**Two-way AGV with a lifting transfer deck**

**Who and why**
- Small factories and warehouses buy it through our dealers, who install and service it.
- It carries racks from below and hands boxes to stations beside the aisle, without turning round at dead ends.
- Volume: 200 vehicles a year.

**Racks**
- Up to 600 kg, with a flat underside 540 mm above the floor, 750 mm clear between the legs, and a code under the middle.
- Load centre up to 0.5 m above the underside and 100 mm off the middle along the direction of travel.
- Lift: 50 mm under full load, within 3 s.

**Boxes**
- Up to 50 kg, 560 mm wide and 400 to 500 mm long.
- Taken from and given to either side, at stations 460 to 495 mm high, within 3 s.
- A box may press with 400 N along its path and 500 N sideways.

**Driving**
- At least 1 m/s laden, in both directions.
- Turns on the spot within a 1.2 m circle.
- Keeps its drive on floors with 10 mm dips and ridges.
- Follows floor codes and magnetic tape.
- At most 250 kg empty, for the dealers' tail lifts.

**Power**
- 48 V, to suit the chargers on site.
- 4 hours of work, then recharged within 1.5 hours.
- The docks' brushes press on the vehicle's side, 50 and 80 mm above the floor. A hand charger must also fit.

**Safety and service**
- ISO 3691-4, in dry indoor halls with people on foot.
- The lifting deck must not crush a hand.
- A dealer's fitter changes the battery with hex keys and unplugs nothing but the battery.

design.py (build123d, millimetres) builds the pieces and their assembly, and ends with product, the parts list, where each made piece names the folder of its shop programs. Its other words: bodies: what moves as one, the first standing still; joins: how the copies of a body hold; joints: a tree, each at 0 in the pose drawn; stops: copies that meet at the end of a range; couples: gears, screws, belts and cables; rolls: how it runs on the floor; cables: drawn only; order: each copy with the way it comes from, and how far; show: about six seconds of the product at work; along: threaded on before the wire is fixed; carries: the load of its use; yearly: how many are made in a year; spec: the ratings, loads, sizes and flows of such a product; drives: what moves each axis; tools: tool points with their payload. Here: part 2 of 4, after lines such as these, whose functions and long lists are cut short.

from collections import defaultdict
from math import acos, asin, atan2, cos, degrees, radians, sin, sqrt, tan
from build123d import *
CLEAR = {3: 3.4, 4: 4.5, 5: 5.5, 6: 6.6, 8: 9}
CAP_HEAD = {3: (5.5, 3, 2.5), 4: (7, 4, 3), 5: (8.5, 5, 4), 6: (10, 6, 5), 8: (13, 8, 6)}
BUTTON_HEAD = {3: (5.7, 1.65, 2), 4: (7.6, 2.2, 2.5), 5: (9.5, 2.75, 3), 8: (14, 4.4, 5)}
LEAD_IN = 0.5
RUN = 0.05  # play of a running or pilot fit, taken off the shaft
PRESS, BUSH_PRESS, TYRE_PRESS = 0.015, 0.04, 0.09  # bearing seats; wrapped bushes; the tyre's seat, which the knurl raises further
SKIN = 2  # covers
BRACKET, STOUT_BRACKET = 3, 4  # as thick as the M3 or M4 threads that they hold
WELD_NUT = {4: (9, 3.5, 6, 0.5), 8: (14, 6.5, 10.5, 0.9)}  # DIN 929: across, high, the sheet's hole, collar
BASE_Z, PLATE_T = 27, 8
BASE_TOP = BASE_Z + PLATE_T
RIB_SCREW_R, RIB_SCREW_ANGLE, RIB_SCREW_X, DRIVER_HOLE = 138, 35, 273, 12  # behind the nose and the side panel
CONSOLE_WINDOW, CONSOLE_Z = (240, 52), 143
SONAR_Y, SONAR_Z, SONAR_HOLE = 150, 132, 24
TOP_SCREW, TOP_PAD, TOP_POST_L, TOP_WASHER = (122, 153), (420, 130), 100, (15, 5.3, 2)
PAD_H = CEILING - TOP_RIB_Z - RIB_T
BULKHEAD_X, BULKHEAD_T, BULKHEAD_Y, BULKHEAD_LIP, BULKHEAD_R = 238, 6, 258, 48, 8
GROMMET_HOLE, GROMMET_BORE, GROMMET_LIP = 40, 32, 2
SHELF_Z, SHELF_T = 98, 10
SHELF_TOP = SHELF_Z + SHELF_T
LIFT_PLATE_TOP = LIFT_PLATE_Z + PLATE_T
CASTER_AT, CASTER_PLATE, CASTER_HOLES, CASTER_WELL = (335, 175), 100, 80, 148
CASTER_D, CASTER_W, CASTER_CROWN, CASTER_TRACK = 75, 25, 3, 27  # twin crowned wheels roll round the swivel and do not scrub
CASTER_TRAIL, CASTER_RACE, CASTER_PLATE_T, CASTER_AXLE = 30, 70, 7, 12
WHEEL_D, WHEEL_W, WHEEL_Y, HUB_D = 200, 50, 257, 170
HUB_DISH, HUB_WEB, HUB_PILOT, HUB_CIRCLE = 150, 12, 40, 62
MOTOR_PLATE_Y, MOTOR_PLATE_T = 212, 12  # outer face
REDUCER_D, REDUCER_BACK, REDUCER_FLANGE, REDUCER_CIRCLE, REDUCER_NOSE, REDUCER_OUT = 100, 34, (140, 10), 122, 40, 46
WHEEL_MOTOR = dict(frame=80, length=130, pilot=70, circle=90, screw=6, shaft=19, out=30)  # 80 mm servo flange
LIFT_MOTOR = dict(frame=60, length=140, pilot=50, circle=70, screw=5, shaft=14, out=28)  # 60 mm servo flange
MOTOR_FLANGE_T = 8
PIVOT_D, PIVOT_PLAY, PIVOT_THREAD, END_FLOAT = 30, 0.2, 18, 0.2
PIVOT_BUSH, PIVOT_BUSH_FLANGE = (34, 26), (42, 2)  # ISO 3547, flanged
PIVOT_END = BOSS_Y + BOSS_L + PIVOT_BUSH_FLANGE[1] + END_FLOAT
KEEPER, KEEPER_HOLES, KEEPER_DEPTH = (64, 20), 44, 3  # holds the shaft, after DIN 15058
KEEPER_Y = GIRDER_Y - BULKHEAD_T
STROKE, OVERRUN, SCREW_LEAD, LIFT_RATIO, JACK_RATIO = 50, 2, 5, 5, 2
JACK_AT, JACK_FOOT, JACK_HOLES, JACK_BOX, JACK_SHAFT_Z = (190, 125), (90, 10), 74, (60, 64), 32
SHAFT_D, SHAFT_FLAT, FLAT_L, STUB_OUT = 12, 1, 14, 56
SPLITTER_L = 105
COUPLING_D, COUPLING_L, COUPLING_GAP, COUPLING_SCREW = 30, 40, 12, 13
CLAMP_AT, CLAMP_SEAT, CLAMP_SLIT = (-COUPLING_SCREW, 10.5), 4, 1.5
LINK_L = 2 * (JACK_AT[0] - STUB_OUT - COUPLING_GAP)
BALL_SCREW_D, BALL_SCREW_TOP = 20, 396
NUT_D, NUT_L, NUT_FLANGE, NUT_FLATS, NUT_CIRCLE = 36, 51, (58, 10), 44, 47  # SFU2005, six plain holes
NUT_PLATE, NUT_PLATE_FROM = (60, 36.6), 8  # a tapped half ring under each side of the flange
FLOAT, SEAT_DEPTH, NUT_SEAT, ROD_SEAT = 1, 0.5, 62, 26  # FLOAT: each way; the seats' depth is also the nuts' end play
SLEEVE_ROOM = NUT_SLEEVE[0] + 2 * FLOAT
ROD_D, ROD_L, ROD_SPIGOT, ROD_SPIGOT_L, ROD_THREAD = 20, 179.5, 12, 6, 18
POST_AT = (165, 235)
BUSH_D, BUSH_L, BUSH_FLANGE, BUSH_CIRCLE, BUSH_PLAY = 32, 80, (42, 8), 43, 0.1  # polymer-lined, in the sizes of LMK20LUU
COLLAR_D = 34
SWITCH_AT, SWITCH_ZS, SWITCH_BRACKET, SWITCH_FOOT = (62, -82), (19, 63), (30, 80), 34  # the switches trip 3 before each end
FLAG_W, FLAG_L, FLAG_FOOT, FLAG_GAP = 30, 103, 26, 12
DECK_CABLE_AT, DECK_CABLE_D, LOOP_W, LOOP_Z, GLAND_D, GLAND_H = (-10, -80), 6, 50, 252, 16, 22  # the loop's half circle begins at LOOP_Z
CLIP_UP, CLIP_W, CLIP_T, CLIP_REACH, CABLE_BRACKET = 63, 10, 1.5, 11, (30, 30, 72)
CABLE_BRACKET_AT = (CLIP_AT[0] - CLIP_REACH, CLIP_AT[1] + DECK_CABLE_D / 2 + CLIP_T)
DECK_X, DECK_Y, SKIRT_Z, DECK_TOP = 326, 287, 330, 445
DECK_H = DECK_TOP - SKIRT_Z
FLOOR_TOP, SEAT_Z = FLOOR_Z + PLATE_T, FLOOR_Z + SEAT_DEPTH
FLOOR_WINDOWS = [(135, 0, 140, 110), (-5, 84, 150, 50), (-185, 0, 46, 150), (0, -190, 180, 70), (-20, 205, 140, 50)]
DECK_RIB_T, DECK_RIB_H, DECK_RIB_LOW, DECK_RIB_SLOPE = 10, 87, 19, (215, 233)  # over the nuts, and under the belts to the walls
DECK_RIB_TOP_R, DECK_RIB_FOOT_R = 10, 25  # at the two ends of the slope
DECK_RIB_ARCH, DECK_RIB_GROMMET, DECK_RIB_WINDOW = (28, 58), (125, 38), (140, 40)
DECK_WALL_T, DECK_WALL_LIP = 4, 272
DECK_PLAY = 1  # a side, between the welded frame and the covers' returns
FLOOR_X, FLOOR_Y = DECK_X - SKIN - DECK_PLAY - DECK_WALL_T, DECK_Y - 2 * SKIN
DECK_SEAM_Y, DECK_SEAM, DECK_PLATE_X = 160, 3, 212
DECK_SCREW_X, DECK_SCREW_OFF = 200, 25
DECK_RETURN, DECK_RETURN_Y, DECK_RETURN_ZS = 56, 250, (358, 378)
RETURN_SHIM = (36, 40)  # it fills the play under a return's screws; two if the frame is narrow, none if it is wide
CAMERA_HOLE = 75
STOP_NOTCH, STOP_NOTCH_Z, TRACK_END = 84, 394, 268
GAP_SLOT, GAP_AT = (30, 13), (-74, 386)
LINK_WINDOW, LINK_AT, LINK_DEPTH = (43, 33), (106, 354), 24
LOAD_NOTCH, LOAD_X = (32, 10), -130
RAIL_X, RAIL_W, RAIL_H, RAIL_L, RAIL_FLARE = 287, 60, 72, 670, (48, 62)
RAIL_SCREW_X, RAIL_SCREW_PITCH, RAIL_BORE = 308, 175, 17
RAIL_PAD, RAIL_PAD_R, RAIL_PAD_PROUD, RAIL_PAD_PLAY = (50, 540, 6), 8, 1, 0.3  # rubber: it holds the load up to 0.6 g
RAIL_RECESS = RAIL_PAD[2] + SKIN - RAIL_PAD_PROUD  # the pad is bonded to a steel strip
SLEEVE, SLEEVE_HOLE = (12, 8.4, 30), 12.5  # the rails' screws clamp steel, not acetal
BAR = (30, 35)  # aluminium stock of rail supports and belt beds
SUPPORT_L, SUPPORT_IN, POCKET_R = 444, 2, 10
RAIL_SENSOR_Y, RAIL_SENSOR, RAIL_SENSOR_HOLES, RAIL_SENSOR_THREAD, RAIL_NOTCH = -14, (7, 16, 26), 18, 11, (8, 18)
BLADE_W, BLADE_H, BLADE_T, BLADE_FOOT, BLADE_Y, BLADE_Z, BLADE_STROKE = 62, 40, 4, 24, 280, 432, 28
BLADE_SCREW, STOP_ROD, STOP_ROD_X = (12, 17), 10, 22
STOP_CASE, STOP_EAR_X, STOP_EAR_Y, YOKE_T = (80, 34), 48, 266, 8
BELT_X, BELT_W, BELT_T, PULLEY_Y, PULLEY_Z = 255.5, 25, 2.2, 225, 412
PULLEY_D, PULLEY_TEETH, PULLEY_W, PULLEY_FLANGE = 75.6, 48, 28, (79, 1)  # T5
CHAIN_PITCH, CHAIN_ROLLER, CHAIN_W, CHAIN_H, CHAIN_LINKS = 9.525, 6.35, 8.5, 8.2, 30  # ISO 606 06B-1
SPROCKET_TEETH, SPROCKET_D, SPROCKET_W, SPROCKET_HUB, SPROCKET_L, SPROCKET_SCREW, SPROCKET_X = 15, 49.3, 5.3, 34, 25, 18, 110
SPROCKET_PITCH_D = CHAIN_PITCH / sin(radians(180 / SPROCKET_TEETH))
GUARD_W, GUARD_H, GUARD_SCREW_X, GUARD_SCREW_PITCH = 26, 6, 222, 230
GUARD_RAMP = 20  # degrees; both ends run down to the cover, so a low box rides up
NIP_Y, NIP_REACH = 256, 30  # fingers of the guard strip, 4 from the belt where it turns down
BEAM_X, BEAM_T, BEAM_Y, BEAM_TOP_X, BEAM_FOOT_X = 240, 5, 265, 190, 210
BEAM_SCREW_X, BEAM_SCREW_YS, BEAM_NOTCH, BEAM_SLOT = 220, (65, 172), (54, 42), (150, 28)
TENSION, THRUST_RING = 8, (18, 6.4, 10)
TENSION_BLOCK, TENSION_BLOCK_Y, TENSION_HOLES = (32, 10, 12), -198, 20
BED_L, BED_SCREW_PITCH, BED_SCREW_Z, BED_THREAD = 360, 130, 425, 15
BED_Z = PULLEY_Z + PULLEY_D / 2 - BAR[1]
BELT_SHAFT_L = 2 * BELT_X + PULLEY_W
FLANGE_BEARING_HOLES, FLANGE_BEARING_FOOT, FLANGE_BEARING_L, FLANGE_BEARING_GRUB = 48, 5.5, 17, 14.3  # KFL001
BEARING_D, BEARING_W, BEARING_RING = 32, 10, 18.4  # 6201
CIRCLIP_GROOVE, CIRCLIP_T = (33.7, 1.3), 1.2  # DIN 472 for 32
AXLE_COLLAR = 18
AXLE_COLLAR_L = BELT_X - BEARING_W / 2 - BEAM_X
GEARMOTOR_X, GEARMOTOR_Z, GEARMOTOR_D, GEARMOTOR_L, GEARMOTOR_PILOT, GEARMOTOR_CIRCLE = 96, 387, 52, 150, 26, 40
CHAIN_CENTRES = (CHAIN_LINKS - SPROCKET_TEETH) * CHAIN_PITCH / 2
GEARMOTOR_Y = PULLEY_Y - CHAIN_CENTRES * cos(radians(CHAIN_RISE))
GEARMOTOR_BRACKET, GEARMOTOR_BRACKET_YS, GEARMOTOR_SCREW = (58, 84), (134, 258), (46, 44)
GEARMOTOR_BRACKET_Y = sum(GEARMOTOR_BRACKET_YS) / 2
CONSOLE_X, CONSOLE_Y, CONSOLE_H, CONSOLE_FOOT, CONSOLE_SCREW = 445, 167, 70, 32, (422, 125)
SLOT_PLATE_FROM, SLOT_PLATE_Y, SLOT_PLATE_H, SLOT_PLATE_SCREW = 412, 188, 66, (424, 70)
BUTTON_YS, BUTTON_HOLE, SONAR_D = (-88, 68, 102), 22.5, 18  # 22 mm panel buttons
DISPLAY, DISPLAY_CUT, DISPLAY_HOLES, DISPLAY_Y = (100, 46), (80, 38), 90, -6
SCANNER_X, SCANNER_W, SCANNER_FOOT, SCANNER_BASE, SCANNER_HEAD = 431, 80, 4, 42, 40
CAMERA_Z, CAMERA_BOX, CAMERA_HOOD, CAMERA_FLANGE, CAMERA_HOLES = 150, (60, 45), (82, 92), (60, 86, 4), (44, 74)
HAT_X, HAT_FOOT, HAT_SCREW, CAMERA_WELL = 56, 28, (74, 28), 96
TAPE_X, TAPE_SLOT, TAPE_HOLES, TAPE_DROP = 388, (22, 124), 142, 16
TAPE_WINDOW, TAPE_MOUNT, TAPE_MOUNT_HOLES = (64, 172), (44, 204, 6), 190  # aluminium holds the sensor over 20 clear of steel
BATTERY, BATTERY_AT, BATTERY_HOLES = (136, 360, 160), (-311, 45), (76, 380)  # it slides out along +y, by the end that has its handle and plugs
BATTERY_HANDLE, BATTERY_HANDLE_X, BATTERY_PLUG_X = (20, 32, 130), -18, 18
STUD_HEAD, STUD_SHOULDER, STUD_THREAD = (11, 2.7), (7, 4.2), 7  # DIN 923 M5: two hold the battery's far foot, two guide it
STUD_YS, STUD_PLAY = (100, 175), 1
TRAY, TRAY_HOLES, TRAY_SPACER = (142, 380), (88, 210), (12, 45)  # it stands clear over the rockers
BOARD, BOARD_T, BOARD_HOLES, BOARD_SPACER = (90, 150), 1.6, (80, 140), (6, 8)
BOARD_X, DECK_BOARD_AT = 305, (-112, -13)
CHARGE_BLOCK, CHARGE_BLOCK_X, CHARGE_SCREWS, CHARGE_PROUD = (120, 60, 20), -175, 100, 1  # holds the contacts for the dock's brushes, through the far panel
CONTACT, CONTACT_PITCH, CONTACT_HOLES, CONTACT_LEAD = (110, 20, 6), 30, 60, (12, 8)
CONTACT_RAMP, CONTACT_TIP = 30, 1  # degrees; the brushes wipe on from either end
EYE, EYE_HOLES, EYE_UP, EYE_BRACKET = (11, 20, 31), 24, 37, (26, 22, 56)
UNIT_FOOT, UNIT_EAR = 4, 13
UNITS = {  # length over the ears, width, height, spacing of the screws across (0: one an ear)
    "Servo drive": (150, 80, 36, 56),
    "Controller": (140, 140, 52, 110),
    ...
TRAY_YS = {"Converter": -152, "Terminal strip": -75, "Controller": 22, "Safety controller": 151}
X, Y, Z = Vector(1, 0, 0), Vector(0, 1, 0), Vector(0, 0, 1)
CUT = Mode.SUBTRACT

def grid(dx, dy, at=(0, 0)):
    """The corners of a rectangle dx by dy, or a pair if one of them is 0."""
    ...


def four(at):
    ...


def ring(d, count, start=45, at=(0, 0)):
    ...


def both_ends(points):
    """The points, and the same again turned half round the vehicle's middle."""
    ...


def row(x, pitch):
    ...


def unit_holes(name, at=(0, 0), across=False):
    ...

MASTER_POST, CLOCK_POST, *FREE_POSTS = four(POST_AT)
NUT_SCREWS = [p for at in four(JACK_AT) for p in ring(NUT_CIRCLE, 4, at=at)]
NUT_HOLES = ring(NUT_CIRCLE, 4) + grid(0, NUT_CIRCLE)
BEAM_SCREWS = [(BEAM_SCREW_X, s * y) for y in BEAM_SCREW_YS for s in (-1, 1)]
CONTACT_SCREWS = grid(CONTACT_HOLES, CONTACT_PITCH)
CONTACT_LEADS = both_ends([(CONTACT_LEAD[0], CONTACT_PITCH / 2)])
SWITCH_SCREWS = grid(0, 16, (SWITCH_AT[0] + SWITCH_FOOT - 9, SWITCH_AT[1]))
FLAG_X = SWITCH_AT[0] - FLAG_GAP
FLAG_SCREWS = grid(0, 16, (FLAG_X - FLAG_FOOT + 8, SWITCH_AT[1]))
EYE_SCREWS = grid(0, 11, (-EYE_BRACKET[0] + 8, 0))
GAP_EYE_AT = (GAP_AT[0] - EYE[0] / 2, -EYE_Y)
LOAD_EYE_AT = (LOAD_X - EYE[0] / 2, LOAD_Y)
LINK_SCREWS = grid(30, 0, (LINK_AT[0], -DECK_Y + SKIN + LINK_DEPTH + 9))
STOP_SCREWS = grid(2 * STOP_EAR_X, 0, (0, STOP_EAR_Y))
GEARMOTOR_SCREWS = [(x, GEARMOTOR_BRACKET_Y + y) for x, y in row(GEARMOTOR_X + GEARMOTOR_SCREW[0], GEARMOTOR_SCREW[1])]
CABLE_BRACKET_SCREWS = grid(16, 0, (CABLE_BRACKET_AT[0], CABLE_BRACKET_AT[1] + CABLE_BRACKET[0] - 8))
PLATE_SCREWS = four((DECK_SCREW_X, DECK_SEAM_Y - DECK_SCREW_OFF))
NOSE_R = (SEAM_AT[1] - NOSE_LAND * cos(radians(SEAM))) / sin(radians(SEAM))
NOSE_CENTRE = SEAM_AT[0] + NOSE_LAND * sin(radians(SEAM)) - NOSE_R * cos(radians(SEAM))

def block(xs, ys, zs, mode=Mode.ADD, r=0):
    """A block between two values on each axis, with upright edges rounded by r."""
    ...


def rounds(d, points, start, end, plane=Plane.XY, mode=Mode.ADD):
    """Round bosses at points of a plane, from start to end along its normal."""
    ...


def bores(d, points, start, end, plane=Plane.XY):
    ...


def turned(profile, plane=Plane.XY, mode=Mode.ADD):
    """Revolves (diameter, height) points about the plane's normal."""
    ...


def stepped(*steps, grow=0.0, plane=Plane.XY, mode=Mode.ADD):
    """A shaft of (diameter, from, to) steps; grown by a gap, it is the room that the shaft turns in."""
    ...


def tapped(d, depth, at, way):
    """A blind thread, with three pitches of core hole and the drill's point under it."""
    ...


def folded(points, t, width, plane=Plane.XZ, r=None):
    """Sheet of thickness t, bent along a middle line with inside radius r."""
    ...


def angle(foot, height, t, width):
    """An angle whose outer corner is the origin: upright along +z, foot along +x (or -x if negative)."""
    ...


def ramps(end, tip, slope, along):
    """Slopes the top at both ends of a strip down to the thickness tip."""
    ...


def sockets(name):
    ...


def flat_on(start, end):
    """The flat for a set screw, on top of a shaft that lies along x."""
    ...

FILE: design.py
def make_rocker_shaft():
    """It lies along x, with the keeper's slot on top."""
    with BuildPart() as part:
        rounds(PIVOT_D - RUN, [(0, 0)], -PIVOT_END, PIVOT_END, Plane((0, 0, 0), x_dir=Z, z_dir=X))
        chamfer(part.edges().filter_by(GeomType.CIRCLE), 2 * LEAD_IN)
        half = (BULKHEAD_T + PIVOT_PLAY) / 2
        block((KEEPER_Y - half, KEEPER_Y + half), PIVOT_D, (PIVOT_D / 2 - KEEPER_DEPTH, PIVOT_D), CUT)
        for s in (-1, 1):
            tapped(8, PIVOT_THREAD, (s * PIVOT_END, 0, 0), -X * s)
    return part.part


def make_keeper():
    with BuildPart() as part:
        block(*KEEPER, BULKHEAD_T, r=3)
        bores(CLEAR[6], grid(KEEPER_HOLES, 0), -BULKHEAD_T, BULKHEAD_T)
    return part.part


def make_shaft_cap():
    return tube(PIVOT_BUSH_FLANGE[0], CLEAR[8], PLATE_T)


def hub_profile():
    """(diameter, height) round the hub's half section; the web's inner face is at 0."""
    inner = MOTOR_PLATE_Y + REDUCER_OUT - WHEEL_Y + WHEEL_W / 2
    low, high, rim, c = -inner, WHEEL_W - inner, HUB_D + TYRE_PRESS, 2
    return [
        (HUB_PILOT, LEAD_IN), (HUB_PILOT + 2 * LEAD_IN, 0), (HUB_DISH - 2 * c, 0), (HUB_DISH, -c), (HUB_DISH, low),
        (rim - c, low), (rim, low + c / 2), (rim, high - c / 2), (rim - c, high),
        (HUB_DISH, high), (HUB_DISH, HUB_WEB + c), (HUB_DISH - 2 * c, HUB_WEB), (HUB_PILOT, HUB_WEB),
    ]


def make_wheel_hub():
    with BuildPart() as part:
        turned(hub_profile())
        bores(CLEAR[8], ring(HUB_CIRCLE, 6, 0), 0, HUB_WEB)
    return part.part


# ---- Lift
def make_guide_rod():
    spigot, c = ROD_SPIGOT - RUN, LEAD_IN
    end = [(0, -ROD_SPIGOT_L), (spigot - 2 * c, -ROD_SPIGOT_L), (spigot, c - ROD_SPIGOT_L), (spigot, 0), (ROD_D - 2 * c, 0), (ROD_D, c)]
    with BuildPart() as part:
        turned(end + [(d, ROD_L - z) for d, z in end[::-1]])
        tapped(8, ROD_THREAD, (0, 0, -ROD_SPIGOT_L), Z)
        tapped(8, ROD_THREAD, (0, 0, ROD_L + ROD_SPIGOT_L), -Z)
    return part.part


def plain_shaft(length, flats):
    with BuildPart() as part:
        rounds(SHAFT_D - RUN, [(0, 0)], -length / 2, length / 2, Plane((0, 0, 0), x_dir=Z, z_dir=X))
        chamfer(part.edges().filter_by(GeomType.CIRCLE), LEAD_IN)
        for x in flats:
            flat_on(x - FLAT_L / 2, x + FLAT_L / 2)
    return part.part


BELT_SHAFT_FLATS = [-BELT_X, SPROCKET_X + SPROCKET_SCREW, BELT_X]


def make_link_shaft():
    return plain_shaft(LINK_L, [])  # round ends: the couplings clamp them at any angle


def make_nut_plate():
    """Its middle screw keeps it on the ball nut; the deck's screws go into the other two threads."""
    with BuildPart() as part:
        add(tube(*NUT_PLATE, PLATE_T))
        split(bisect_by=Plane.XZ.offset(-NUT_PLATE_FROM), keep=Keep.BOTTOM)
        bores(6, [(x, y) for x, y in NUT_HOLES if y > 0], 0, PLATE_T)
    return part.part


def make_stop_collar():
    return tube(COLLAR_D, ROD_SPIGOT + 0.5, PLATE_T)


def make_switch_bracket():
    with BuildPart() as part:
        angle(SWITCH_FOOT, SWITCH_BRACKET[1], BRACKET, SWITCH_BRACKET[0])
        bores(8, [(0, z) for z in SWITCH_ZS], 0, BRACKET, Plane.YZ)  # M8 x 1
        bores(CLEAR[4], [(x - SWITCH_AT[0], y - SWITCH_AT[1]) for x, y in SWITCH_SCREWS], 0, BRACKET)
    return part.part


def make_lift_flag():
    with BuildPart() as part:
        angle(FLAG_FOOT, FLAG_L, BRACKET, FLAG_W)
        bores(CLEAR[4], [(FLAG_X - x, y - SWITCH_AT[1]) for x, y in FLAG_SCREWS], 0, BRACKET)
    return part.part


def make_cable_bracket():
    foot, width, height = CABLE_BRACKET
    with BuildPart() as part:
        angle(foot, height, STOUT_BRACKET, width)
        bores(4, [(0, CLIP_UP)], 0, STOUT_BRACKET, Plane.YZ)
        bores(CLEAR[4], [(y - CABLE_BRACKET_AT[1], x - CABLE_BRACKET_AT[0]) for x, y in CABLE_BRACKET_SCREWS], 0, STOUT_BRACKET)
    return part.part


# ---- Deck
def deck_floor_blank():
    eyes = [(at[0] + x, at[1] + y) for at in (GAP_EYE_AT, LOAD_EYE_AT) for x, y in EYE_SCREWS]
    with BuildPart() as part:
        with BuildSketch():
            Rectangle(2 * FLOOR_X, 2 * FLOOR_Y)
            with Locations(*both_ends([(LINK_AT[0], -DECK_Y + SKIN)])):
                RectangleRounded(LINK_WINDOW[0] + 7, 2 * LINK_DEPTH + 2, 2, mode=CUT)
            for x, y, length, width in FLOOR_WINDOWS:
                with Locations((x, y)):
                    RectangleRounded(length, width, 20, mode=CUT)
            with Locations(*four(JACK_AT)):
                SlotCenterToCenter(NUT_CIRCLE, CAP_HEAD[6][0] + 2 * FLOAT, 90, mode=CUT)
        extrude(amount=PLATE_T)
        for d, points in [
            (GLAND_D, [DECK_CABLE_AT]),  # M16 x 1.5
            (BALL_SCREW_D + 6, four(JACK_AT)),
            (ROD_SPIGOT - 2, four(POST_AT)),  # opened out after welding
            (6, both_ends(BEAM_SCREWS)),
            (5, both_ends(STOP_SCREWS) + GEARMOTOR_SCREWS),
            (4, both_ends(LINK_SCREWS + eyes[:2]) + eyes[2:] + grid(*CAMERA_HOLES) + FLAG_SCREWS),
            (3, grid(*BOARD_HOLES, DECK_BOARD_AT)),
        ]:
            bores(d, points, 0, PLATE_T)
    return part.part


def make_deck_floor():
    with BuildPart() as part:
        add(deck_floor_blank())
        bores(NUT_SEAT, four(JACK_AT), 0, SEAT_DEPTH)
        bores(ROD_SEAT, four(POST_AT), 0, SEAT_DEPTH)
        bores(ROD_SPIGOT, [MASTER_POST], 0, PLATE_T)
        with BuildSketch(), Locations(CLOCK_POST):
            SlotCenterToCenter(2 * FLOAT, ROD_SPIGOT, 90)
        extrude(amount=PLATE_T, mode=CUT)
        bores(ROD_SPIGOT + 2 * FLOAT, FREE_POSTS, 0, PLATE_T)
        bores(SLEEVE_ROOM, NUT_SCREWS, 0, PLATE_T)
    return part.part


def make_deck_rib():
    """It stands on the floor over two ball nuts, arches over their screws and keeps them square to 0.2 mrad under 600 kg"""
    (high, low), (arch_w, arch_h), (hole_x, hole_z) = DECK_RIB_SLOPE, DECK_RIB_ARCH, DECK_RIB_GROMMET
    half = [(FLOOR_X, 0), (FLOOR_X, DECK_RIB_LOW), (low, DECK_RIB_LOW), (high, DECK_RIB_H)]
    with BuildPart() as part:
        with BuildSketch() as plan:
            Polygon(*half, *((-x, z) for x, z in half[::-1]), align=None)
            fillet([v for v in plan.vertices() if abs(abs(v.X) - low) < 1], DECK_RIB_FOOT_R)
            fillet(plan.vertices().group_by(Axis.Y)[-1], DECK_RIB_TOP_R)
            with Locations(*grid(2 * JACK_AT[0], 0)):
                RectangleRounded(arch_w, 2 * arch_h, 10, mode=CUT)
            with Locations((0, hole_z)):
                SlotOverall(*DECK_RIB_WINDOW, mode=CUT)
        extrude(amount=DECK_RIB_T / 2, both=True)
        bores(GROMMET_HOLE, grid(2 * hole_x, 0, (0, hole_z)), -DECK_RIB_T, DECK_RIB_T)
    return part.part


def make_deck_wall():
    t = DECK_WALL_T
    with BuildPart() as part:
        folded([(t / 2, 0), (t / 2, DECK_H - t / 2), (DECK_WALL_LIP - FLOOR_X, DECK_H - t / 2)], t, 2 * FLOOR_Y)
        bores(WELD_NUT[8][2], row(RAIL_SCREW_X - FLOOR_X, RAIL_SCREW_PITCH), DECK_H - t, DECK_H)
        bores(10, [(RAIL_X + SUPPORT_IN + RAIL_NOTCH[0] / 2 - FLOOR_X, RAIL_SENSOR_Y)], DECK_H - t, DECK_H)
        bores(4, [(s * DECK_RETURN_Y, z - SKIRT_Z) for s in (-1, 1) for z in DECK_RETURN_ZS], 0, t, Plane.YZ)
    return part.part


def make_deck_cover():
    """The skirt's outer face is y = 0; its top strip and two returns fold towards +y."""
    t, lip, reach = SKIN, DECK_WALL_LIP - 1, DECK_Y - DECK_SEAM_Y - DECK_SEAM / 2
    with BuildPart() as part:
        x = DECK_X - t / 2
        folded([(-x, DECK_RETURN), (-x, t / 2), (x, t / 2), (x, DECK_RETURN)], t, DECK_H, Plane.XY.offset(DECK_H / 2))
        block(2 * (lip + t), (0, t), (DECK_H - 3 * t, DECK_H), CUT)
        folded([(t / 2, DECK_H / 2), (t / 2, DECK_H - t / 2), (reach, DECK_H - t / 2)], t, 2 * lip, Plane.YZ)
        for s in (-1, 1):
            block((s * DECK_PLATE_X, s * lip), (DECK_Y - TRACK_END, reach), (DECK_H - t, DECK_H), CUT)
        block(STOP_NOTCH, (0, DECK_Y - TRACK_END), (STOP_NOTCH_Z - SKIRT_Z, DECK_H), CUT)
        with BuildSketch(Plane.XZ):
            with Locations((GAP_AT[0], GAP_AT[1] - SKIRT_Z)):
                SlotOverall(*GAP_SLOT)
            with Locations((LINK_AT[0], LINK_AT[1] - SKIRT_Z)):
                RectangleRounded(*LINK_WINDOW, 5)
        extrude(amount=-t, mode=CUT)
        bores(CLEAR[5], grid(2 * DECK_SCREW_X, 0, (0, DECK_Y - DECK_SEAM_Y - DECK_SCREW_OFF)), DECK_H - t, DECK_H)
        bores(CLEAR[5], [(DECK_Y - DECK_RETURN_Y, z - SKIRT_Z) for z in DECK_RETURN_ZS], -DECK_X, DECK_X, Plane.YZ)
    return part.part


def make_return_shim():
    with BuildPart() as part:
        block(*RETURN_SHIM, (0, DECK_PLAY), r=3)
        bores(CLEAR[5], grid(0, DECK_RETURN_ZS[1] - DECK_RETURN_ZS[0]), 0, DECK_PLAY)
    return part.part


def make_centre_plate():
    edge = DECK_SEAM_Y - DECK_SEAM / 2
    with BuildPart() as part:
        with BuildSketch():
            RectangleRounded(2 * DECK_PLATE_X, 2 * edge, 2)
            Circle(CAMERA_HOLE / 2, mode=CUT)
            with Locations((LOAD_X, edge)):
                RectangleRounded(LOAD_NOTCH[0], 2 * LOAD_NOTCH[1], 4, mode=CUT)
        extrude(amount=SKIN)
        bores(CLEAR[5], PLATE_SCREWS, 0, SKIN)
    return part.part


RAIL_PLAN = [(0, RAIL_FLARE[1] - RAIL_L / 2), (RAIL_FLARE[0], -RAIL_L / 2), (RAIL_W, -RAIL_L / 2)]
RAIL_PLAN += [(x, -y) for x, y in RAIL_PLAN[::-1]]
RAIL_POCKET = (SUPPORT_IN + BAR[0] + 1, SUPPORT_L + 2 * POCKET_R)
RAIL_HOLES = row(RAIL_SCREW_X - RAIL_X, RAIL_SCREW_PITCH)


def make_rail():
    with BuildPart() as part:
        with BuildSketch():
            Polygon(*RAIL_PLAN, align=None)
        extrude(amount=RAIL_H)
        block(2 * RAIL_POCKET[0], RAIL_POCKET[1], (0, BAR[1]), CUT, r=POCKET_R)
        bores(SLEEVE_HOLE, RAIL_HOLES, 0, RAIL_H)
        half = RAIL_PAD[0] / 2 + RAIL_PAD_PLAY
        block((RAIL_W / 2 - half, RAIL_W / 2 + half), RAIL_PAD[1] + 2 * RAIL_PAD_PLAY, (RAIL_H - RAIL_RECESS, RAIL_H), CUT, r=RAIL_PAD_R + RAIL_PAD_PLAY)
    return part.part


def rail_inlay(t, hole):
    with BuildPart() as part:
        block(((RAIL_W - RAIL_PAD[0]) / 2, (RAIL_W + RAIL_PAD[0]) / 2), RAIL_PAD[1], (0, t), r=RAIL_PAD_R)
        bores(hole, RAIL_HOLES, 0, t)
    return part.part


def make_rail_pad():
    return rail_inlay(RAIL_PAD[2], RAIL_BORE)


def make_pad_strip():
    return rail_inlay(SKIN, CLEAR[8])


def make_rail_support():
    with BuildPart() as part:
        block((0, BAR[0]), SUPPORT_L, (0, BAR[1]))
        block((0, RAIL_NOTCH[0]), (RAIL_SENSOR_Y - RAIL_NOTCH[1] / 2, RAIL_SENSOR_Y + RAIL_NOTCH[1] / 2), (0, BAR[1]), CUT)
        bores(CLEAR[8], [(x - SUPPORT_IN, y) for x, y in RAIL_HOLES], 0, BAR[1])
        for y, z in grid(0, RAIL_SENSOR_HOLES, (RAIL_SENSOR_Y, BAR[1] / 2)):
            tapped(3, RAIL_SENSOR_THREAD, (RAIL_NOTCH[0], y, z), X)
    return part.part


def make_stop_blade():
    with BuildPart() as part:
        angle(BLADE_FOOT, BLADE_H, BLADE_T, BLADE_W)
        fillet(part.edges().filter_by(Axis.X).group_by(Axis.Z)[-1], 3)
        bores(CLEAR[4], grid(0, 2 * BLADE_SCREW[0], (BLADE_SCREW[1], 0)), 0, BLADE_T)
    return part.part


# ---- Conveyor
def beam(side):
    """A channel, open inward, whose web's outer face is x = 0; side is 1 for the beam at +x and -1 for the one at -x."""
    t, top, axis = BEAM_T, DECK_TOP - SKIN - FLOOR_TOP, PULLEY_Z - FLOOR_TOP
    across = lambda points: [(side * (x - BEAM_X), y) for x, y in points]
    with BuildPart() as part:
        folded(across([(BEAM_FOOT_X, t / 2), (BEAM_X - t / 2, t / 2), (BEAM_X - t / 2, top - t / 2), (BEAM_TOP_X, top - t / 2)]), t, 2 * BEAM_Y)
        with BuildSketch(Plane.YZ):
            with Locations((TENSION / 4 - PULLEY_Y, axis)):  # the idler goes 6 in to fit the belt, and 2 out
                SlotOverall(CLEAR[6] + TENSION, CLEAR[6])
            with Locations((PULLEY_Y, axis)):
                Circle(SHAFT_D / 2 + 2)
            with Locations((0, BEAM_NOTCH[1])):
                SlotOverall(*BEAM_SLOT)
            with Locations(*grid(2 * JACK_AT[1], 0)):  # over the deck's ribs
                RectangleRounded(BEAM_NOTCH[0], 2 * BEAM_NOTCH[1], 8)
        extrude(amount=BEAM_X - BEAM_FOOT_X, both=True, mode=CUT)
        bores(5, grid(FLANGE_BEARING_HOLES, 0, (PULLEY_Y, axis)), -t, t, Plane.YZ)
        bores(4, grid(0, TENSION_HOLES, (TENSION_BLOCK_Y, axis)), -t, t, Plane.YZ)
        bores(CLEAR[5], [(y, BED_SCREW_Z - FLOOR_TOP) for _, y in row(0, BED_SCREW_PITCH)], -t, t, Plane.YZ)
        bores(CLEAR[6], across(BEAM_SCREWS), 0, t)
        bores(DRIVER_HOLE, across(BEAM_SCREWS), top - t, top)
        covers = [(DECK_SCREW_X, s * DECK_SEAM_Y + off) for s in (-1, 1) for off in (-DECK_SCREW_OFF, DECK_SCREW_OFF)]
        bores(4, across(covers + row(GUARD_SCREW_X, GUARD_SCREW_PITCH)), top - t, top)
    return part.part


def make_rear_beam():
    return beam(1)


def make_front_beam():
    return beam(-1)


def make_belt_bed():
    with BuildPart() as part:
        block((0, BAR[0]), BED_L, (0, BAR[1]))
        for _, y in row(0, BED_SCREW_PITCH):
            tapped(5, BED_THREAD, (0, y, BED_SCREW_Z - BED_Z), X)
    return part.part


GUARD_HOLES, GUARD_END, SINK_D = row(GUARD_SCREW_X - BEAM_X, GUARD_SCREW_PITCH), TRACK_END - 0.5, 9


def guard_blank():
    with BuildPart() as part:
        block((-GUARD_W, NIP_REACH), 2 * GUARD_END, (0, GUARD_H))
        block((0, 2 * NIP_REACH), 2 * NIP_Y, (0, GUARD_H), CUT, r=2)
        with Locations(*((x, y, GUARD_H) for x, y in GUARD_HOLES)):
            CounterSinkHole(CLEAR[4] / 2, SINK_D / 2, counter_sink_angle=90)  # ISO 10642 M4
    return part.part


def make_guard_strip():
    with BuildPart() as part:
        add(guard_blank())
        ramps(GUARD_END, SKIN, GUARD_RAMP, Y)
    return part.part


def make_belt_shaft():
    return plain_shaft(BELT_SHAFT_L, BELT_SHAFT_FLATS)


def idler_profile():
    seat, half, c, (flange, t) = BEARING_D - PRESS, PULLEY_W / 2, LEAD_IN, PULLEY_FLANGE
    return [
        (BEARING_D - 4, -half), (flange, -half), (flange, t - half), (PULLEY_D, t - half), (PULLEY_D, half - t), (flange, half - t), (flange, half),
        (seat + 2 * c, half), (seat, half - c), (seat, -BEARING_W / 2), (BEARING_D - 4, -BEARING_W / 2),
    ]


def make_idler():
    with BuildPart() as part:
        turned(idler_profile())
        bores(CIRCLIP_GROOVE[0], [(0, 0)], BEARING_W / 2, BEARING_W / 2 + CIRCLIP_GROOVE[1])
    return part.part


def axle_profile():
    end, seat, c = AXLE_COLLAR_L + BEARING_W - 0.3, SHAFT_D - PRESS, LEAD_IN
    return [
        (6, 0), (AXLE_COLLAR, 0), (AXLE_COLLAR, AXLE_COLLAR_L), (seat, AXLE_COLLAR_L),
        (seat, end - c), (seat - 2 * c, end), (6, end),
    ]

def make_idler_axle():
    """Tapped M6 right through: one screw holds the bearing, the other clamps it to the beam from inside."""
    with BuildPart() as part:
        turned(axle_profile())
    return part.part


def make_tension_block():
    """Its jack screw pushes the idler along the slot."""
    length, width, height = TENSION_BLOCK
    with BuildPart() as part:
        block(length, width, (0, height))
        bores(CLEAR[4], grid(TENSION_HOLES, 0), 0, height)
        bores(5, [(0, height / 2)], -width, width, Plane.XZ)
    return part.part


def make_gearmotor_bracket():
    """It holds the gearmotor and a third bearing of the belt shaft, so the chain's pull stays within it."""
    (foot, height), (first, last) = GEARMOTOR_BRACKET, GEARMOTOR_BRACKET_YS
    motor, shaft = ((y - GEARMOTOR_BRACKET_Y, z - FLOOR_TOP) for y, z in ((GEARMOTOR_Y, GEARMOTOR_Z), (PULLEY_Y, PULLEY_Z)))
    with BuildPart() as part:
        angle(foot, height, BEAM_T, last - first)
        bores(GEARMOTOR_PILOT + 0.3, [motor], 0, BEAM_T, Plane.YZ)
        bores(CLEAR[4], ring(GEARMOTOR_CIRCLE, 4, at=motor), 0, BEAM_T, Plane.YZ)
        bores(SHAFT_D + 4, [shaft], 0, BEAM_T, Plane.YZ)
        bores(5, grid(FLANGE_BEARING_HOLES, 0, shaft), 0, BEAM_T, Plane.YZ)
        bores(CLEAR[6], row(*GEARMOTOR_SCREW), 0, BEAM_T)  # wide for M5, as the bearing's holes are: they set the chain's slack
    return part.part


# ---- Mounts of the electrics
def make_console():
    level = CONSOLE_Z - SHELF_TOP
    with BuildPart() as part:
        low, high = BRACKET / 2, CONSOLE_H - BRACKET / 2
        folded([(-CONSOLE_FOOT, low), (-low, low), (-low, high), (-CONSOLE_FOOT, high)], BRACKET, 2 * CONSOLE_Y)
        block((-BRACKET, 0), (DISPLAY_Y - DISPLAY_CUT[0] / 2, DISPLAY_Y + DISPLAY_CUT[0] / 2), (level - DISPLAY_CUT[1] / 2, level + DISPLAY_CUT[1] / 2), CUT)
        bores(BUTTON_HOLE, [(y, level) for y in BUTTON_YS], -BRACKET, 0, Plane.YZ)
        bores(SONAR_D, grid(2 * SONAR_Y, 0, (0, SONAR_Z - SHELF_TOP)), -BRACKET, 0, Plane.YZ)  # M18 x 1
        bores(3, grid(DISPLAY_HOLES, 0, (DISPLAY_Y, level)), -BRACKET, 0, Plane.YZ)
        bores(CLEAR[5], grid(0, 2 * CONSOLE_SCREW[1], (CONSOLE_SCREW[0] - CONSOLE_X, 0)), 0, BRACKET)
        bores(DRIVER_HOLE, grid(0, 2 * CONSOLE_SCREW[1], (CONSOLE_SCREW[0] - CONSOLE_X, 0)), CONSOLE_H - BRACKET, CONSOLE_H)
        bores(3, grid(0, 2 * SLOT_PLATE_SCREW[1], (SLOT_PLATE_SCREW[0] - CONSOLE_X, 0)), CONSOLE_H - BRACKET, CONSOLE_H)
    return part.part


def make_slot_plate():
    """The black floor and back of the scanner slot."""
    back = SLOT_PLATE_FROM + SKIN / 2
    with BuildPart() as part:
        folded([(NOSE_CENTRE + NOSE_R, SKIN / 2), (back, SKIN / 2), (back, SLOT_PLATE_H)], SKIN, 2 * SLOT_PLATE_Y)
        rounds(2 * (NOSE_R - 2), [(NOSE_CENTRE, 0)], 0, SLOT_PLATE_H, mode=Mode.INTERSECT)
        block((SLOT_PLATE_FROM, SLOT_PLATE_FROM + 3 * SKIN), SCANNER_W + 4, (0, SLOT_PLATE_H), CUT)
        bores(CLEAR[3], grid(0, 2 * SLOT_PLATE_SCREW[1], (SLOT_PLATE_SCREW[0], 0)), 0, SKIN)
    return part.part


def make_camera_bracket():
    """A Z; the floor camera hangs between two of them."""
    t, top, screw_x = STOUT_BRACKET, CAMERA_Z - BASE_TOP + STOUT_BRACKET / 2, CAMERA_HOLES[0] / 2
    with BuildPart() as part:
        folded([(HAT_X + HAT_FOOT, t / 2), (HAT_X, t / 2), (HAT_X, top), (screw_x - 10, top)], t, CAMERA_FLANGE[1])
        bores(32, [(0, top - 34)], HAT_X - t, HAT_X + t, Plane.YZ)
        bores(4, grid(0, CAMERA_HOLES[1], (screw_x, 0)), top - t, top + t)
        bores(CLEAR[5], grid(0, 2 * HAT_SCREW[1], (HAT_SCREW[0], 0)), 0, t)
    return part.part


def make_tray():
    with BuildPart() as part:
        block(*TRAY, (0, STOUT_BRACKET), r=6)
        bores(CLEAR[5], grid(*TRAY_HOLES), 0, STOUT_BRACKET)
        bores(4, [p for name, y in TRAY_YS.items() for p in unit_holes(name, (0, y))], 0, STOUT_BRACKET)
    return part.part


def make_sensor_bracket():
    foot, width, height = EYE_BRACKET
    with BuildPart() as part:
        angle(-foot, height, BRACKET, width)
        bores(3, grid(0, EYE_HOLES, (0, EYE_UP)), -BRACKET, 0, Plane.YZ)
        bores(CLEAR[4], EYE_SCREWS, 0, BRACKET)
    return part.part


def make_tape_mount():
    length, width, t = TAPE_MOUNT
    with BuildPart() as part:
        block(length, width, (0, t), r=6)
        block(*TAPE_SLOT, (0, t), CUT, r=4)
        bores(4, grid(0, TAPE_HOLES), 0, t)
        bores(CLEAR[4], grid(0, TAPE_MOUNT_HOLES), 0, t)
    return part.part


def make_charge_block():
    """The contacts lie on its face, z = 0, one over the other; their screws and leads come from behind."""
    length, height, t = CHARGE_BLOCK
    with BuildPart() as part:
        block(length, height, (-t, 0))
        bores(CLEAR[3], CONTACT_SCREWS, -t, 0)
        bores(CONTACT_LEAD[1], CONTACT_LEADS, -t, 0)
        bores(CLEAR[6], grid(CHARGE_SCREWS, 0, (0, -t / 2)), -height, height, Plane.XZ)
    return part.part


def make_charge_contact():
    length, width, t = CONTACT
    with BuildPart() as part:
        block(length, width, (0, t))
        ramps(length / 2, CONTACT_TIP, CONTACT_RAMP, X)
        bores(3, grid(CONTACT_HOLES, 0), 0, t)
    return part.part


def make_node_board():
    with BuildPart() as part:
        block(*BOARD, (0, BOARD_T))
        bores(3.2, grid(*BOARD_HOLES), 0, BOARD_T)
    return part.part


# ---- Bought: fasteners
def key_socket(across, top, depth):
    with BuildSketch(Plane.XY.offset(top)) as hexagon:
        RegularPolygon(across / 2, 6, major_radius=False)
    extrude(hexagon.sketch, amount=depth, dir=-Z, mode=CUT)


def shank(d, length):
    return [(d, 0), (d, 0.12 * d - length), (0.76 * d, -length), (0, -length)]


def make_cap_screw(d, length):
    across, high, key = CAP_HEAD[d]
    with BuildPart() as part:
        turned([(0, high), (across - 0.2 * d, high), (across, 0.9 * high), (across, 0), *shank(d, length)])
        key_socket(key, high, 0.55 * high)
    return part.part


def make_button_screw(d, length):
    across, high, key = BUTTON_HEAD[d]
    with BuildPart() as part:
        turned([(0, high), (0.45 * across, high), (0.9 * across, 0.4 * high), (across, 0.15 * high), (across, 0), *shank(d, length)])
        key_socket(key, high, 0.6 * high)
    return part.part


def make_sunk_screw(d, length):
    with BuildPart() as part:
        turned([(0, 0), (2.24 * d, 0), (d, -0.62 * d), *shank(d, length)[1:]])
        key_socket(BUTTON_HEAD[d][2], 0, 0.44 * d)
    return part.part


def make_set_screw(d, length):
    with BuildPart() as part:
        turned([(0, 0), *shank(d, length)])
        key_socket(d / 2, 0, 0.45 * d)
    return part.part


def tube(outside, bore, length):
    with BuildPart() as part:
        stepped((outside, 0, length))
        bores(bore, [(0, 0)], 0, length)
    return part.part


def hexagon(across, start, end):
    with BuildSketch(Plane.XY.offset(start)) as flats:
        RegularPolygon(across / 2, 6, major_radius=False)
    extrude(flats.sketch, amount=end - start, dir=Z)


def make_grommet(wall):
    outer, lip = GROMMET_HOLE + 2 * GROMMET_LIP, GROMMET_LIP
    with BuildPart() as part:
        stepped((outer, -lip, 0), (GROMMET_HOLE, 0, wall), (outer, wall, wall + lip))
        bores(GROMMET_BORE, [(0, 0)], -lip, wall + lip)
    return part.part


def make_weld_nut(d):
    across, high, hole, collar = WELD_NUT[d]
    with BuildPart() as part:
        hexagon(across, 0, high)
        stepped((hole - 0.2, -collar, 0))
        bores(d, [(0, 0)], -collar, high)
    return part.part


def make_cover_post():
    with BuildPart() as part:
        hexagon(10, 0, TOP_POST_L)
        stepped((5, -7, 0))
        bores(5, [(0, 0)], TOP_POST_L - 12, TOP_POST_L)
    return part.part


def make_pad():
    with BuildPart() as part:
        turned([(0, 0), (25, 0), (18, -PAD_H), (0, -PAD_H)])
    return part.part


def make_gland():
    with BuildPart() as part:
        hexagon(20, 0, 16)
        turned([(0, GLAND_H), (13, GLAND_H), (19, 16), (GLAND_D, 16), (GLAND_D, -PLATE_T), (0, -PLATE_T)])
        bores(DECK_CABLE_D, [(0, 0)], -PLATE_T, GLAND_H)
    return part.part


def make_cable_clip():
    """The screw's axis is z; the cable runs along y."""
    eye = (CLIP_REACH, DECK_CABLE_D / 2 + CLIP_T)
    with BuildPart() as part:
        block((-5, CLIP_REACH), CLIP_W, (0, CLIP_T))
        rounds(DECK_CABLE_D + 2 * CLIP_T - 0.2, [eye], -CLIP_W / 2, CLIP_W / 2, Plane.XZ)
        bores(DECK_CABLE_D + 0.1, [eye], -CLIP_W / 2, CLIP_W / 2, Plane.XZ)
        bores(CLEAR[4], [(0, 0)], 0, CLIP_T)
    return part.part


def make_circlip():
    with BuildPart() as part:
        add(tube(CIRCLIP_GROOVE[0] - RUN, BEARING_D - 5, CIRCLIP_T))
        block((0, BEARING_D), 7, (0, CIRCLIP_T), CUT)
    return part.part


# ---- Bought: running gear
CASTER_SWIVEL = [(30, -22, -16), (44, -16, -11)]


def make_caster_plate():
    with BuildPart() as part:
        block(CASTER_PLATE, CASTER_PLATE, (-CASTER_PLATE_T, 0), r=10)
        stepped((CASTER_RACE, -17.8, -CASTER_PLATE_T))
        stepped(*CASTER_SWIVEL, grow=RUN, mode=CUT)
        bores(CLEAR[8], grid(CASTER_HOLES, CASTER_HOLES), -CASTER_PLATE_T, 0)
    return part.part


def make_caster_fork():
    axle, inner, leg = (-CASTER_TRAIL, CASTER_D / 2 - SHELF_Z), (CASTER_TRACK + CASTER_W) / 2 + 0.3, 5
    with BuildPart() as part:
        for y in (inner + leg, -inner):
            with BuildSketch(Plane.XZ.offset(-y)):
                Polygon((26, -18), (-34, -18), (axle[0] - 13, axle[1]), (axle[0] + 11, axle[1] - 7), align=None)
                with Locations(axle):
                    Circle(13.5)
            extrude(amount=leg, dir=-Y)
        block((-34, 26), 2 * (inner + leg), (-22, -18))
        stepped((CASTER_RACE, -22, -18), *CASTER_SWIVEL)
        rounds(CASTER_AXLE, [axle], -inner - leg - 3, inner + leg + 3, Plane.XZ)
        rounds(CASTER_AXLE + 8, [axle], inner - CASTER_TRACK, CASTER_TRACK - inner, Plane.XZ)
    return part.part


def make_caster_wheel():
    half, bore, edge = CASTER_W / 2, (CASTER_AXLE + RUN) / 2, CASTER_D / 2 - CASTER_CROWN
    with BuildPart() as part:
        with BuildSketch():
            with BuildLine():
                Polyline((edge, -half), (bore, -half), (bore, half), (edge, half))
                ThreePointArc((edge, half), (CASTER_D / 2, 0), (edge, -half))
            make_face()
        revolve(axis=Axis.Y)
    return part.part


def make_pivot_bush():
    """The boss's end face is z = 0."""
    (outside, length), (flange, t) = PIVOT_BUSH, PIVOT_BUSH_FLANGE
    with BuildPart() as part:
        stepped((outside + BUSH_PRESS, t - length, 0), (flange, 0, t))
        bores(PIVOT_D, [(0, 0)], t - length, t)
    return part.part


def make_tyre():
    with BuildPart() as part:
        stepped((WHEEL_D, -WHEEL_W / 2, WHEEL_W / 2))
        fillet(part.edges().filter_by(GeomType.CIRCLE), 5)
        bores(HUB_D, [(0, 0)], -WHEEL_W / 2, WHEEL_W / 2)
    return part.part


def rotor_steps(frame, length, shaft, out, **_):
    """Shaft and front journal, magnets, rear journal, brake disc, encoder stub and disc."""
    return [
        (shaft, -16, out), (0.55 * frame, 56 - length, -16), (shaft, 24 - length, 56 - length),
        (0.65 * frame, 34 - length, 39 - length), (8, 8 - length, 24 - length), (0.45 * frame, 11 - length, 13 - length),
    ]


def make_servo(name, motor):
    frame, length = motor["frame"], motor["length"]
    screws = ring(motor["circle"], 4)
    with BuildPart() as part:
        block(frame, frame, (22 - length, 0), r=5)
        bores(CAP_HEAD[motor["screw"]][0] + 4, screws, -length, -MOTOR_FLANGE_T)
        for x, y in screws:
            block((x, 2 * x), (y, 2 * y), (-length, -MOTOR_FLANGE_T), CUT)
        stepped((frame - 1, -length, 22 - length), (motor["pilot"] - RUN, 0, 3))
        bores(CLEAR[motor["screw"]], screws, -MOTOR_FLANGE_T, 0)
        stepped(*rotor_steps(**motor), grow=RUN, mode=CUT)
        sockets(name)
    return part.part


def key_on(shaft, start, end, play=0.0, mode=Mode.ADD):
    """The DIN 6885 key of a motor shaft, or its keyway."""
    block((0, shaft / 2 + 2 + play), round(shaft / 3) + play, (start, end), mode)


def make_rotor(motor):
    with BuildPart() as part:
        stepped(*rotor_steps(**motor))
        key_on(motor["shaft"], 8, motor["out"] - 2)
    return part.part


def input_steps(motor, length):
    """A reducer's clamping hub and sun shaft, measured from the motor's face."""
    return [(motor["shaft"] + 15, 5, motor["out"] + 6), (14, motor["out"] + 6, length)]


def make_reducer_input(motor, length):
    with BuildPart() as part:
        stepped(*input_steps(motor, length))
        bores(motor["shaft"], [(0, 0)], 0, motor["out"] + 1)
        key_on(motor["shaft"], 0, motor["out"] + 1, RUN, CUT)
    return part.part


def motor_seat(motor, length, plane):
    """Pilot, threads and room for the input hub, behind a reducer's motor face."""
    bores(motor["pilot"], [(0, 0)], 0, 4, plane)
    bores(motor["shaft"] + 8, [(0, 0)], 0, 6, plane)
    bores(motor["screw"], ring(motor["circle"], 4), 0, 16, plane)
    stepped(*input_steps(motor, length), grow=RUN, plane=plane, mode=CUT)


SUN_L, SPLITTER_SUN_L = 54, SPLITTER_L - 11.5
CARRIER = [(80, 4, REDUCER_OUT), (88, 8, 16), (88, 26, 34), (HUB_PILOT - RUN, REDUCER_OUT, REDUCER_OUT + 6)]


def make_reducer_housing():
    with BuildPart() as part:
        stepped((REDUCER_D - RUN, -REDUCER_BACK, REDUCER_NOSE), (REDUCER_FLANGE[0], 0, REDUCER_FLANGE[1]))
        bores(CLEAR[8], ring(REDUCER_CIRCLE, 8, 22.5), 0, REDUCER_FLANGE[1])
        stepped(*CARRIER, grow=RUN, mode=CUT)
        motor_seat(WHEEL_MOTOR, SUN_L, Plane.XY.offset(-REDUCER_BACK))
    return part.part


def make_reducer_output():
    with BuildPart() as part:
        stepped(*CARRIER)
        bores(15, [(0, 0)], 0, SUN_L - REDUCER_BACK + 1)
        bores(8, ring(HUB_CIRCLE, 6, 0), REDUCER_OUT - 17, REDUCER_OUT)
    return part.part


# ---- Bought: lift
JACK_TOP = SEAT_Z - NUT_L - OVERRUN - LIFT_PLATE_TOP  # the nut lands here
JOURNAL = [(15, 6, JACK_TOP + 1), (26, 48, 58)]
BEVEL_WHEEL = {1: (34, 16, 25), -1: (34, 39, 48)}
STUB = [(SHAFT_D, 8.5, STUB_OUT), (22, 18, 26)]
CROSS_SHAFT = [(SHAFT_D, -STUB_OUT - 1, STUB_OUT + 1), (22, -26, 26)]
SPLITTER_FACE = Plane((-SPLITTER_L, 0, JACK_SHAFT_Z), x_dir=Y, z_dir=X)


def gear_case():
    block(JACK_FOOT[0], JACK_FOOT[0], (0, JACK_FOOT[1]), r=6)
    block(JACK_BOX[0], JACK_BOX[0], (0, JACK_BOX[1]), r=5)
    bores(CLEAR[6], grid(JACK_HOLES, JACK_HOLES), 0, JACK_FOOT[1])


def make_jack_housing(hand, *ways):
    with BuildPart() as part:
        gear_case()
        stepped((44, 0, JACK_TOP))
        stepped(*JOURNAL, BEVEL_WHEEL[hand], grow=RUN, mode=CUT)
        for way in ways:
            stepped(*STUB, grow=RUN, plane=Plane(Z * JACK_SHAFT_Z, z_dir=way), mode=CUT)
    return part.part


def make_jack_screw(hand):
    with BuildPart() as part:
        stepped(*JOURNAL, BEVEL_WHEEL[hand], (BALL_SCREW_D, JACK_TOP + 1, BALL_SCREW_TOP - LIFT_PLATE_TOP))
        chamfer(part.edges().sort_by(Axis.Z)[-1], 1)
    return part.part


def make_jack_stub():
    with BuildPart() as part:
        stepped(*STUB, plane=Plane.YZ)
        flat_on(STUB_OUT - FLAT_L, STUB_OUT)
    return part.part


def make_ball_nut():
    with BuildPart() as part:
        stepped((NUT_D, -NUT_L, 0), (NUT_FLANGE[0], -NUT_FLANGE[1], 0))
        block(NUT_FLATS, 2 * NUT_FLANGE[0], (-NUT_L, 0), Mode.INTERSECT)
        bores(BALL_SCREW_D + RUN, [(0, 0)], -NUT_L, 0)
        bores(CLEAR[6], NUT_HOLES, -NUT_FLANGE[1], 0)
    return part.part


def make_splitter_housing():
    with BuildPart() as part:
        gear_case()
        stepped((56, 0, SPLITTER_L - 20), plane=SPLITTER_FACE)
        with BuildSketch(SPLITTER_FACE):
            RectangleRounded(LIFT_MOTOR["frame"], LIFT_MOTOR["frame"], 4)
        extrude(amount=22)
        motor_seat(LIFT_MOTOR, SPLITTER_SUN_L, SPLITTER_FACE)
        stepped(*CROSS_SHAFT, grow=RUN, plane=Plane(Z * JACK_SHAFT_Z, z_dir=Y), mode=CUT)
    return part.part


def make_splitter_shaft():
    with BuildPart() as part:
        stepped(*CROSS_SHAFT, plane=Plane.YZ)
    return part.part


def make_coupling():
    """The hub at +x has a set screw; the one at -x is slit and clamps."""
    r, end = COUPLING_D / 2, COUPLING_L / 2
    with BuildPart() as part:
        stepped((COUPLING_D, -end, -5), (COUPLING_D - 3, -5, 5), (COUPLING_D, 5, end), plane=Plane.YZ)
        bores(SHAFT_D, [(0, 0)], -end, end, Plane.YZ)
        bores(5, [(COUPLING_SCREW, 0)], 0, r)
        block((-end, -6), (0, r), CLAMP_SLIT, CUT)
        for d, start, stop in ((4, -r, 0), (CLEAR[4], 0, r), (CAP_HEAD[4][0] + 0.5, CLAMP_SEAT, r)):
            bores(d, [CLAMP_AT], start, stop)
    return part.part


def make_flange_bush():
    with BuildPart() as part:
        block(BUSH_FLANGE[0], BUSH_FLANGE[0], (0, BUSH_FLANGE[1]), r=5)
        stepped((BUSH_D, 0, BUSH_L))
        bores(ROD_D + BUSH_PLAY, [(0, 0)], 0, BUSH_L)
        bores(CLEAR[5], ring(BUSH_CIRCLE, 4), 0, BUSH_FLANGE[1])
    return part.part


# ---- Bought: conveyor and stops
def toothed(d, teeth, start, end):
    """A T5 pulley's rim about x, with a groove on top."""
    with BuildSketch(Plane.YZ.offset(start)) as rim:
        Circle(d / 2)
        with PolarLocations(d / 2, teeth, 90):
            Rectangle(2.4, 2.6, mode=CUT)
    extrude(rim.sketch, amount=end - start, dir=X)


def make_belt_pulley():
    half, (flange, t) = PULLEY_W / 2, PULLEY_FLANGE
    with BuildPart() as part:
        toothed(PULLEY_D, PULLEY_TEETH, t - half, half - t)
        stepped((flange, -half, t - half), (flange, half - t, half), plane=Plane.YZ)
        bores(SHAFT_D, [(0, 0)], -half, half, Plane.YZ)
        bores(5, [(0, 0)], 0, PULLEY_D)
    return part.part


def make_sprocket():
    with BuildPart() as part:
        rounds(SPROCKET_D, [(0, 0)], 0, SPROCKET_W, Plane.YZ)
        bores(CHAIN_ROLLER + 0.2, ring(SPROCKET_PITCH_D, SPROCKET_TEETH, 0), 0, SPROCKET_W, Plane.YZ)
        stepped((SPROCKET_HUB, SPROCKET_W, SPROCKET_L), plane=Plane.YZ)
        bores(SHAFT_D, [(0, 0)], 0, SPROCKET_L, Plane.YZ)
        bores(6, [(SPROCKET_SCREW, 0)], 0, SPROCKET_D)
    return part.part


def make_chain():
    with BuildPart() as part:
        for d, width, mode in ((SPROCKET_PITCH_D + CHAIN_H, CHAIN_W, Mode.ADD), (SPROCKET_PITCH_D - CHAIN_H, CHAIN_W, CUT), (SPROCKET_D, SPROCKET_W + 0.4, CUT)):
            with BuildSketch(Plane.YZ):
                SlotCenterToCenter(CHAIN_CENTRES, d)
            extrude(amount=width / 2, both=True, mode=mode)
    return part.part


def make_belt():
    with BuildPart() as part:
        with BuildSketch(Plane.YZ):
            SlotCenterToCenter(2 * PULLEY_Y, PULLEY_D + 2 * BELT_T)
            SlotCenterToCenter(2 * PULLEY_Y, PULLEY_D, mode=CUT)
        extrude(amount=BELT_W / 2, both=True)
    return part.part


FLANGE_RING = [(18, 1, 12), (22, 3, 8), (22, 11.6, FLANGE_BEARING_L)]


def make_flange_bearing():
    ears = grid(FLANGE_BEARING_HOLES, 0)
    with BuildPart() as part:
        with BuildSketch():
            SlotCenterToCenter(FLANGE_BEARING_HOLES, 15)
        extrude(amount=FLANGE_BEARING_FOOT)
        stepped((38, 0, 11.5))
        stepped((16, 0, 1), *FLANGE_RING, grow=RUN, mode=CUT)
        bores(7, ears, 0, FLANGE_BEARING_FOOT)
    return part.part


def make_flange_bearing_ring():
    with BuildPart() as part:
        stepped(*FLANGE_RING)
        bores(SHAFT_D, [(0, 0)], 0, FLANGE_BEARING_L)
        bores(4, [(0, FLANGE_BEARING_GRUB)], 0, 12, Plane.XZ)
    return part.part


GEARMOTOR_SHAFT = [(SHAFT_D, -24, SPROCKET_X + SPROCKET_L - GEARMOTOR_X), (30, -24, -16)]


def make_gearmotor():
    with BuildPart() as part:
        stepped((GEARMOTOR_D, -62, 0), (GEARMOTOR_D - 3, 24 - GEARMOTOR_L, -62), (GEARMOTOR_D, -GEARMOTOR_L, 24 - GEARMOTOR_L), (GEARMOTOR_PILOT, 0, 3))
        stepped(*GEARMOTOR_SHAFT, grow=RUN, mode=CUT)
        bores(4, ring(GEARMOTOR_CIRCLE, 4), -10, 0)
        sockets("Gearmotor")
    return part.part


def make_gearmotor_shaft():
    with BuildPart() as part:
        stepped(*GEARMOTOR_SHAFT, plane=Plane.YZ)
        flat_on(GEARMOTOR_SHAFT[0][2] - FLAT_L, GEARMOTOR_SHAFT[0][2])
    return part.part


STOP_RODS = grid(2 * STOP_ROD_X, 0, (0, BLADE_Y - 6))
YOKE_Z = BLADE_Z - YOKE_T - FLOOR_TOP
STOP_HEAD = BLADE_STROKE + 4  # height of the rods' heads, which stop the way up


def make_stop_actuator():
    front, top = BLADE_Y + 4, YOKE_Z - BLADE_STROKE
    back = front - STOP_CASE[1]
    with BuildPart() as part:
        block(STOP_CASE[0], (back, front), (0, DECK_TOP - 3 * SKIN - FLOOR_TOP))
        block(BLADE_W + 4, (back + 4, front), (top, DECK_H), CUT)
        block(2 * STOP_EAR_X + 14, (STOP_EAR_Y - 12, STOP_EAR_Y + 12), (0, 5))
        bores(CLEAR[5], STOP_SCREWS, 0, 5)
        bores(STOP_ROD + RUN, STOP_RODS, 2, top)
        bores(STOP_ROD + 4, STOP_RODS, 2, STOP_HEAD + 4)
        sockets("Stop actuator")
    return part.part


def make_stop_slider():
    with BuildPart() as part:
        block(BLADE_W, (BLADE_Y - BLADE_FOOT, BLADE_Y + 1), (YOKE_Z, YOKE_Z + YOKE_T))
        rounds(STOP_ROD, STOP_RODS, STOP_HEAD, YOKE_Z)
        rounds(STOP_ROD + 3, STOP_RODS, STOP_HEAD, STOP_HEAD + 4)
        bores(4, grid(2 * BLADE_SCREW[0], 0, (0, BLADE_Y - BLADE_SCREW[1])), YOKE_Z, YOKE_Z + YOKE_T)
    return part.part


# ---- Bought: electrics
def make_unit(name, fins=0):
    length, width, height, _ = UNITS[name]
    case = length - 2 * UNIT_EAR
    with BuildPart() as part:
        block(length, width, (0, UNIT_FOOT), r=3)
        block(case, width, (UNIT_FOOT, height), r=3)
        for k in range(fins):
            for s in (-1, 1):
                x = (k - (fins - 1) / 2) * (case - 16) / (fins - 1)
                block((x - 2.5, x + 2.5), (s * (width / 2 - 8), s * width), (UNIT_FOOT, height), CUT)
        bores(CLEAR[4], unit_holes(name), 0, UNIT_FOOT)
        sockets(name)
    return part.part


def make_breaker():
    _, width, height, _ = UNITS["Breaker"]
    with BuildPart() as part:
        add(make_unit("Breaker"))
        block(30, (-width / 2 - 3, -width / 2), (height / 2 - 8, height / 2 + 8))  # its rocker
    return part.part


def make_battery():
    """Its far foot slides under two studs; two screws hold the near one."""
    (length, width, height), (bar, reach, span) = BATTERY, BATTERY_HANDLE
    feet, xs = grid(*BATTERY_HOLES), (BATTERY_HANDLE_X - bar / 2, BATTERY_HANDLE_X + bar / 2)
    with BuildPart() as part:
        block(length, width, (0, height), r=6)
        block(length - 20, BATTERY_HOLES[1] + 16, (0, UNIT_FOOT), r=4)
        block(xs, (0, width / 2 + reach), ((height - span) / 2, (height + span) / 2), r=4)
        block(xs, (width / 2, width / 2 + reach - 8), ((height - span) / 2 + 13, (height + span) / 2 - 13), CUT)
        bores(CLEAR[5], feet[1::2], 0, UNIT_FOOT)
        with BuildSketch(), Locations(*((x, y - bar / 2) for x, y in feet[::2])):
            SlotCenterToCenter(bar, STUD_SHOULDER[0] + STUD_PLAY, 90)
        extrude(amount=UNIT_FOOT, mode=CUT)
        sockets("Battery")
    return part.part


def make_battery_stud():
    """The shoulder's seat is z = 0."""
    (head, high), (shoulder, length) = STUD_HEAD, STUD_SHOULDER
    with BuildPart() as part:
        stepped((5, -STUD_THREAD, 0), (shoulder, 0, length), (head, length, length + high))
        block(head, 1.2, (length + high / 2, length + high), CUT)
    return part.part
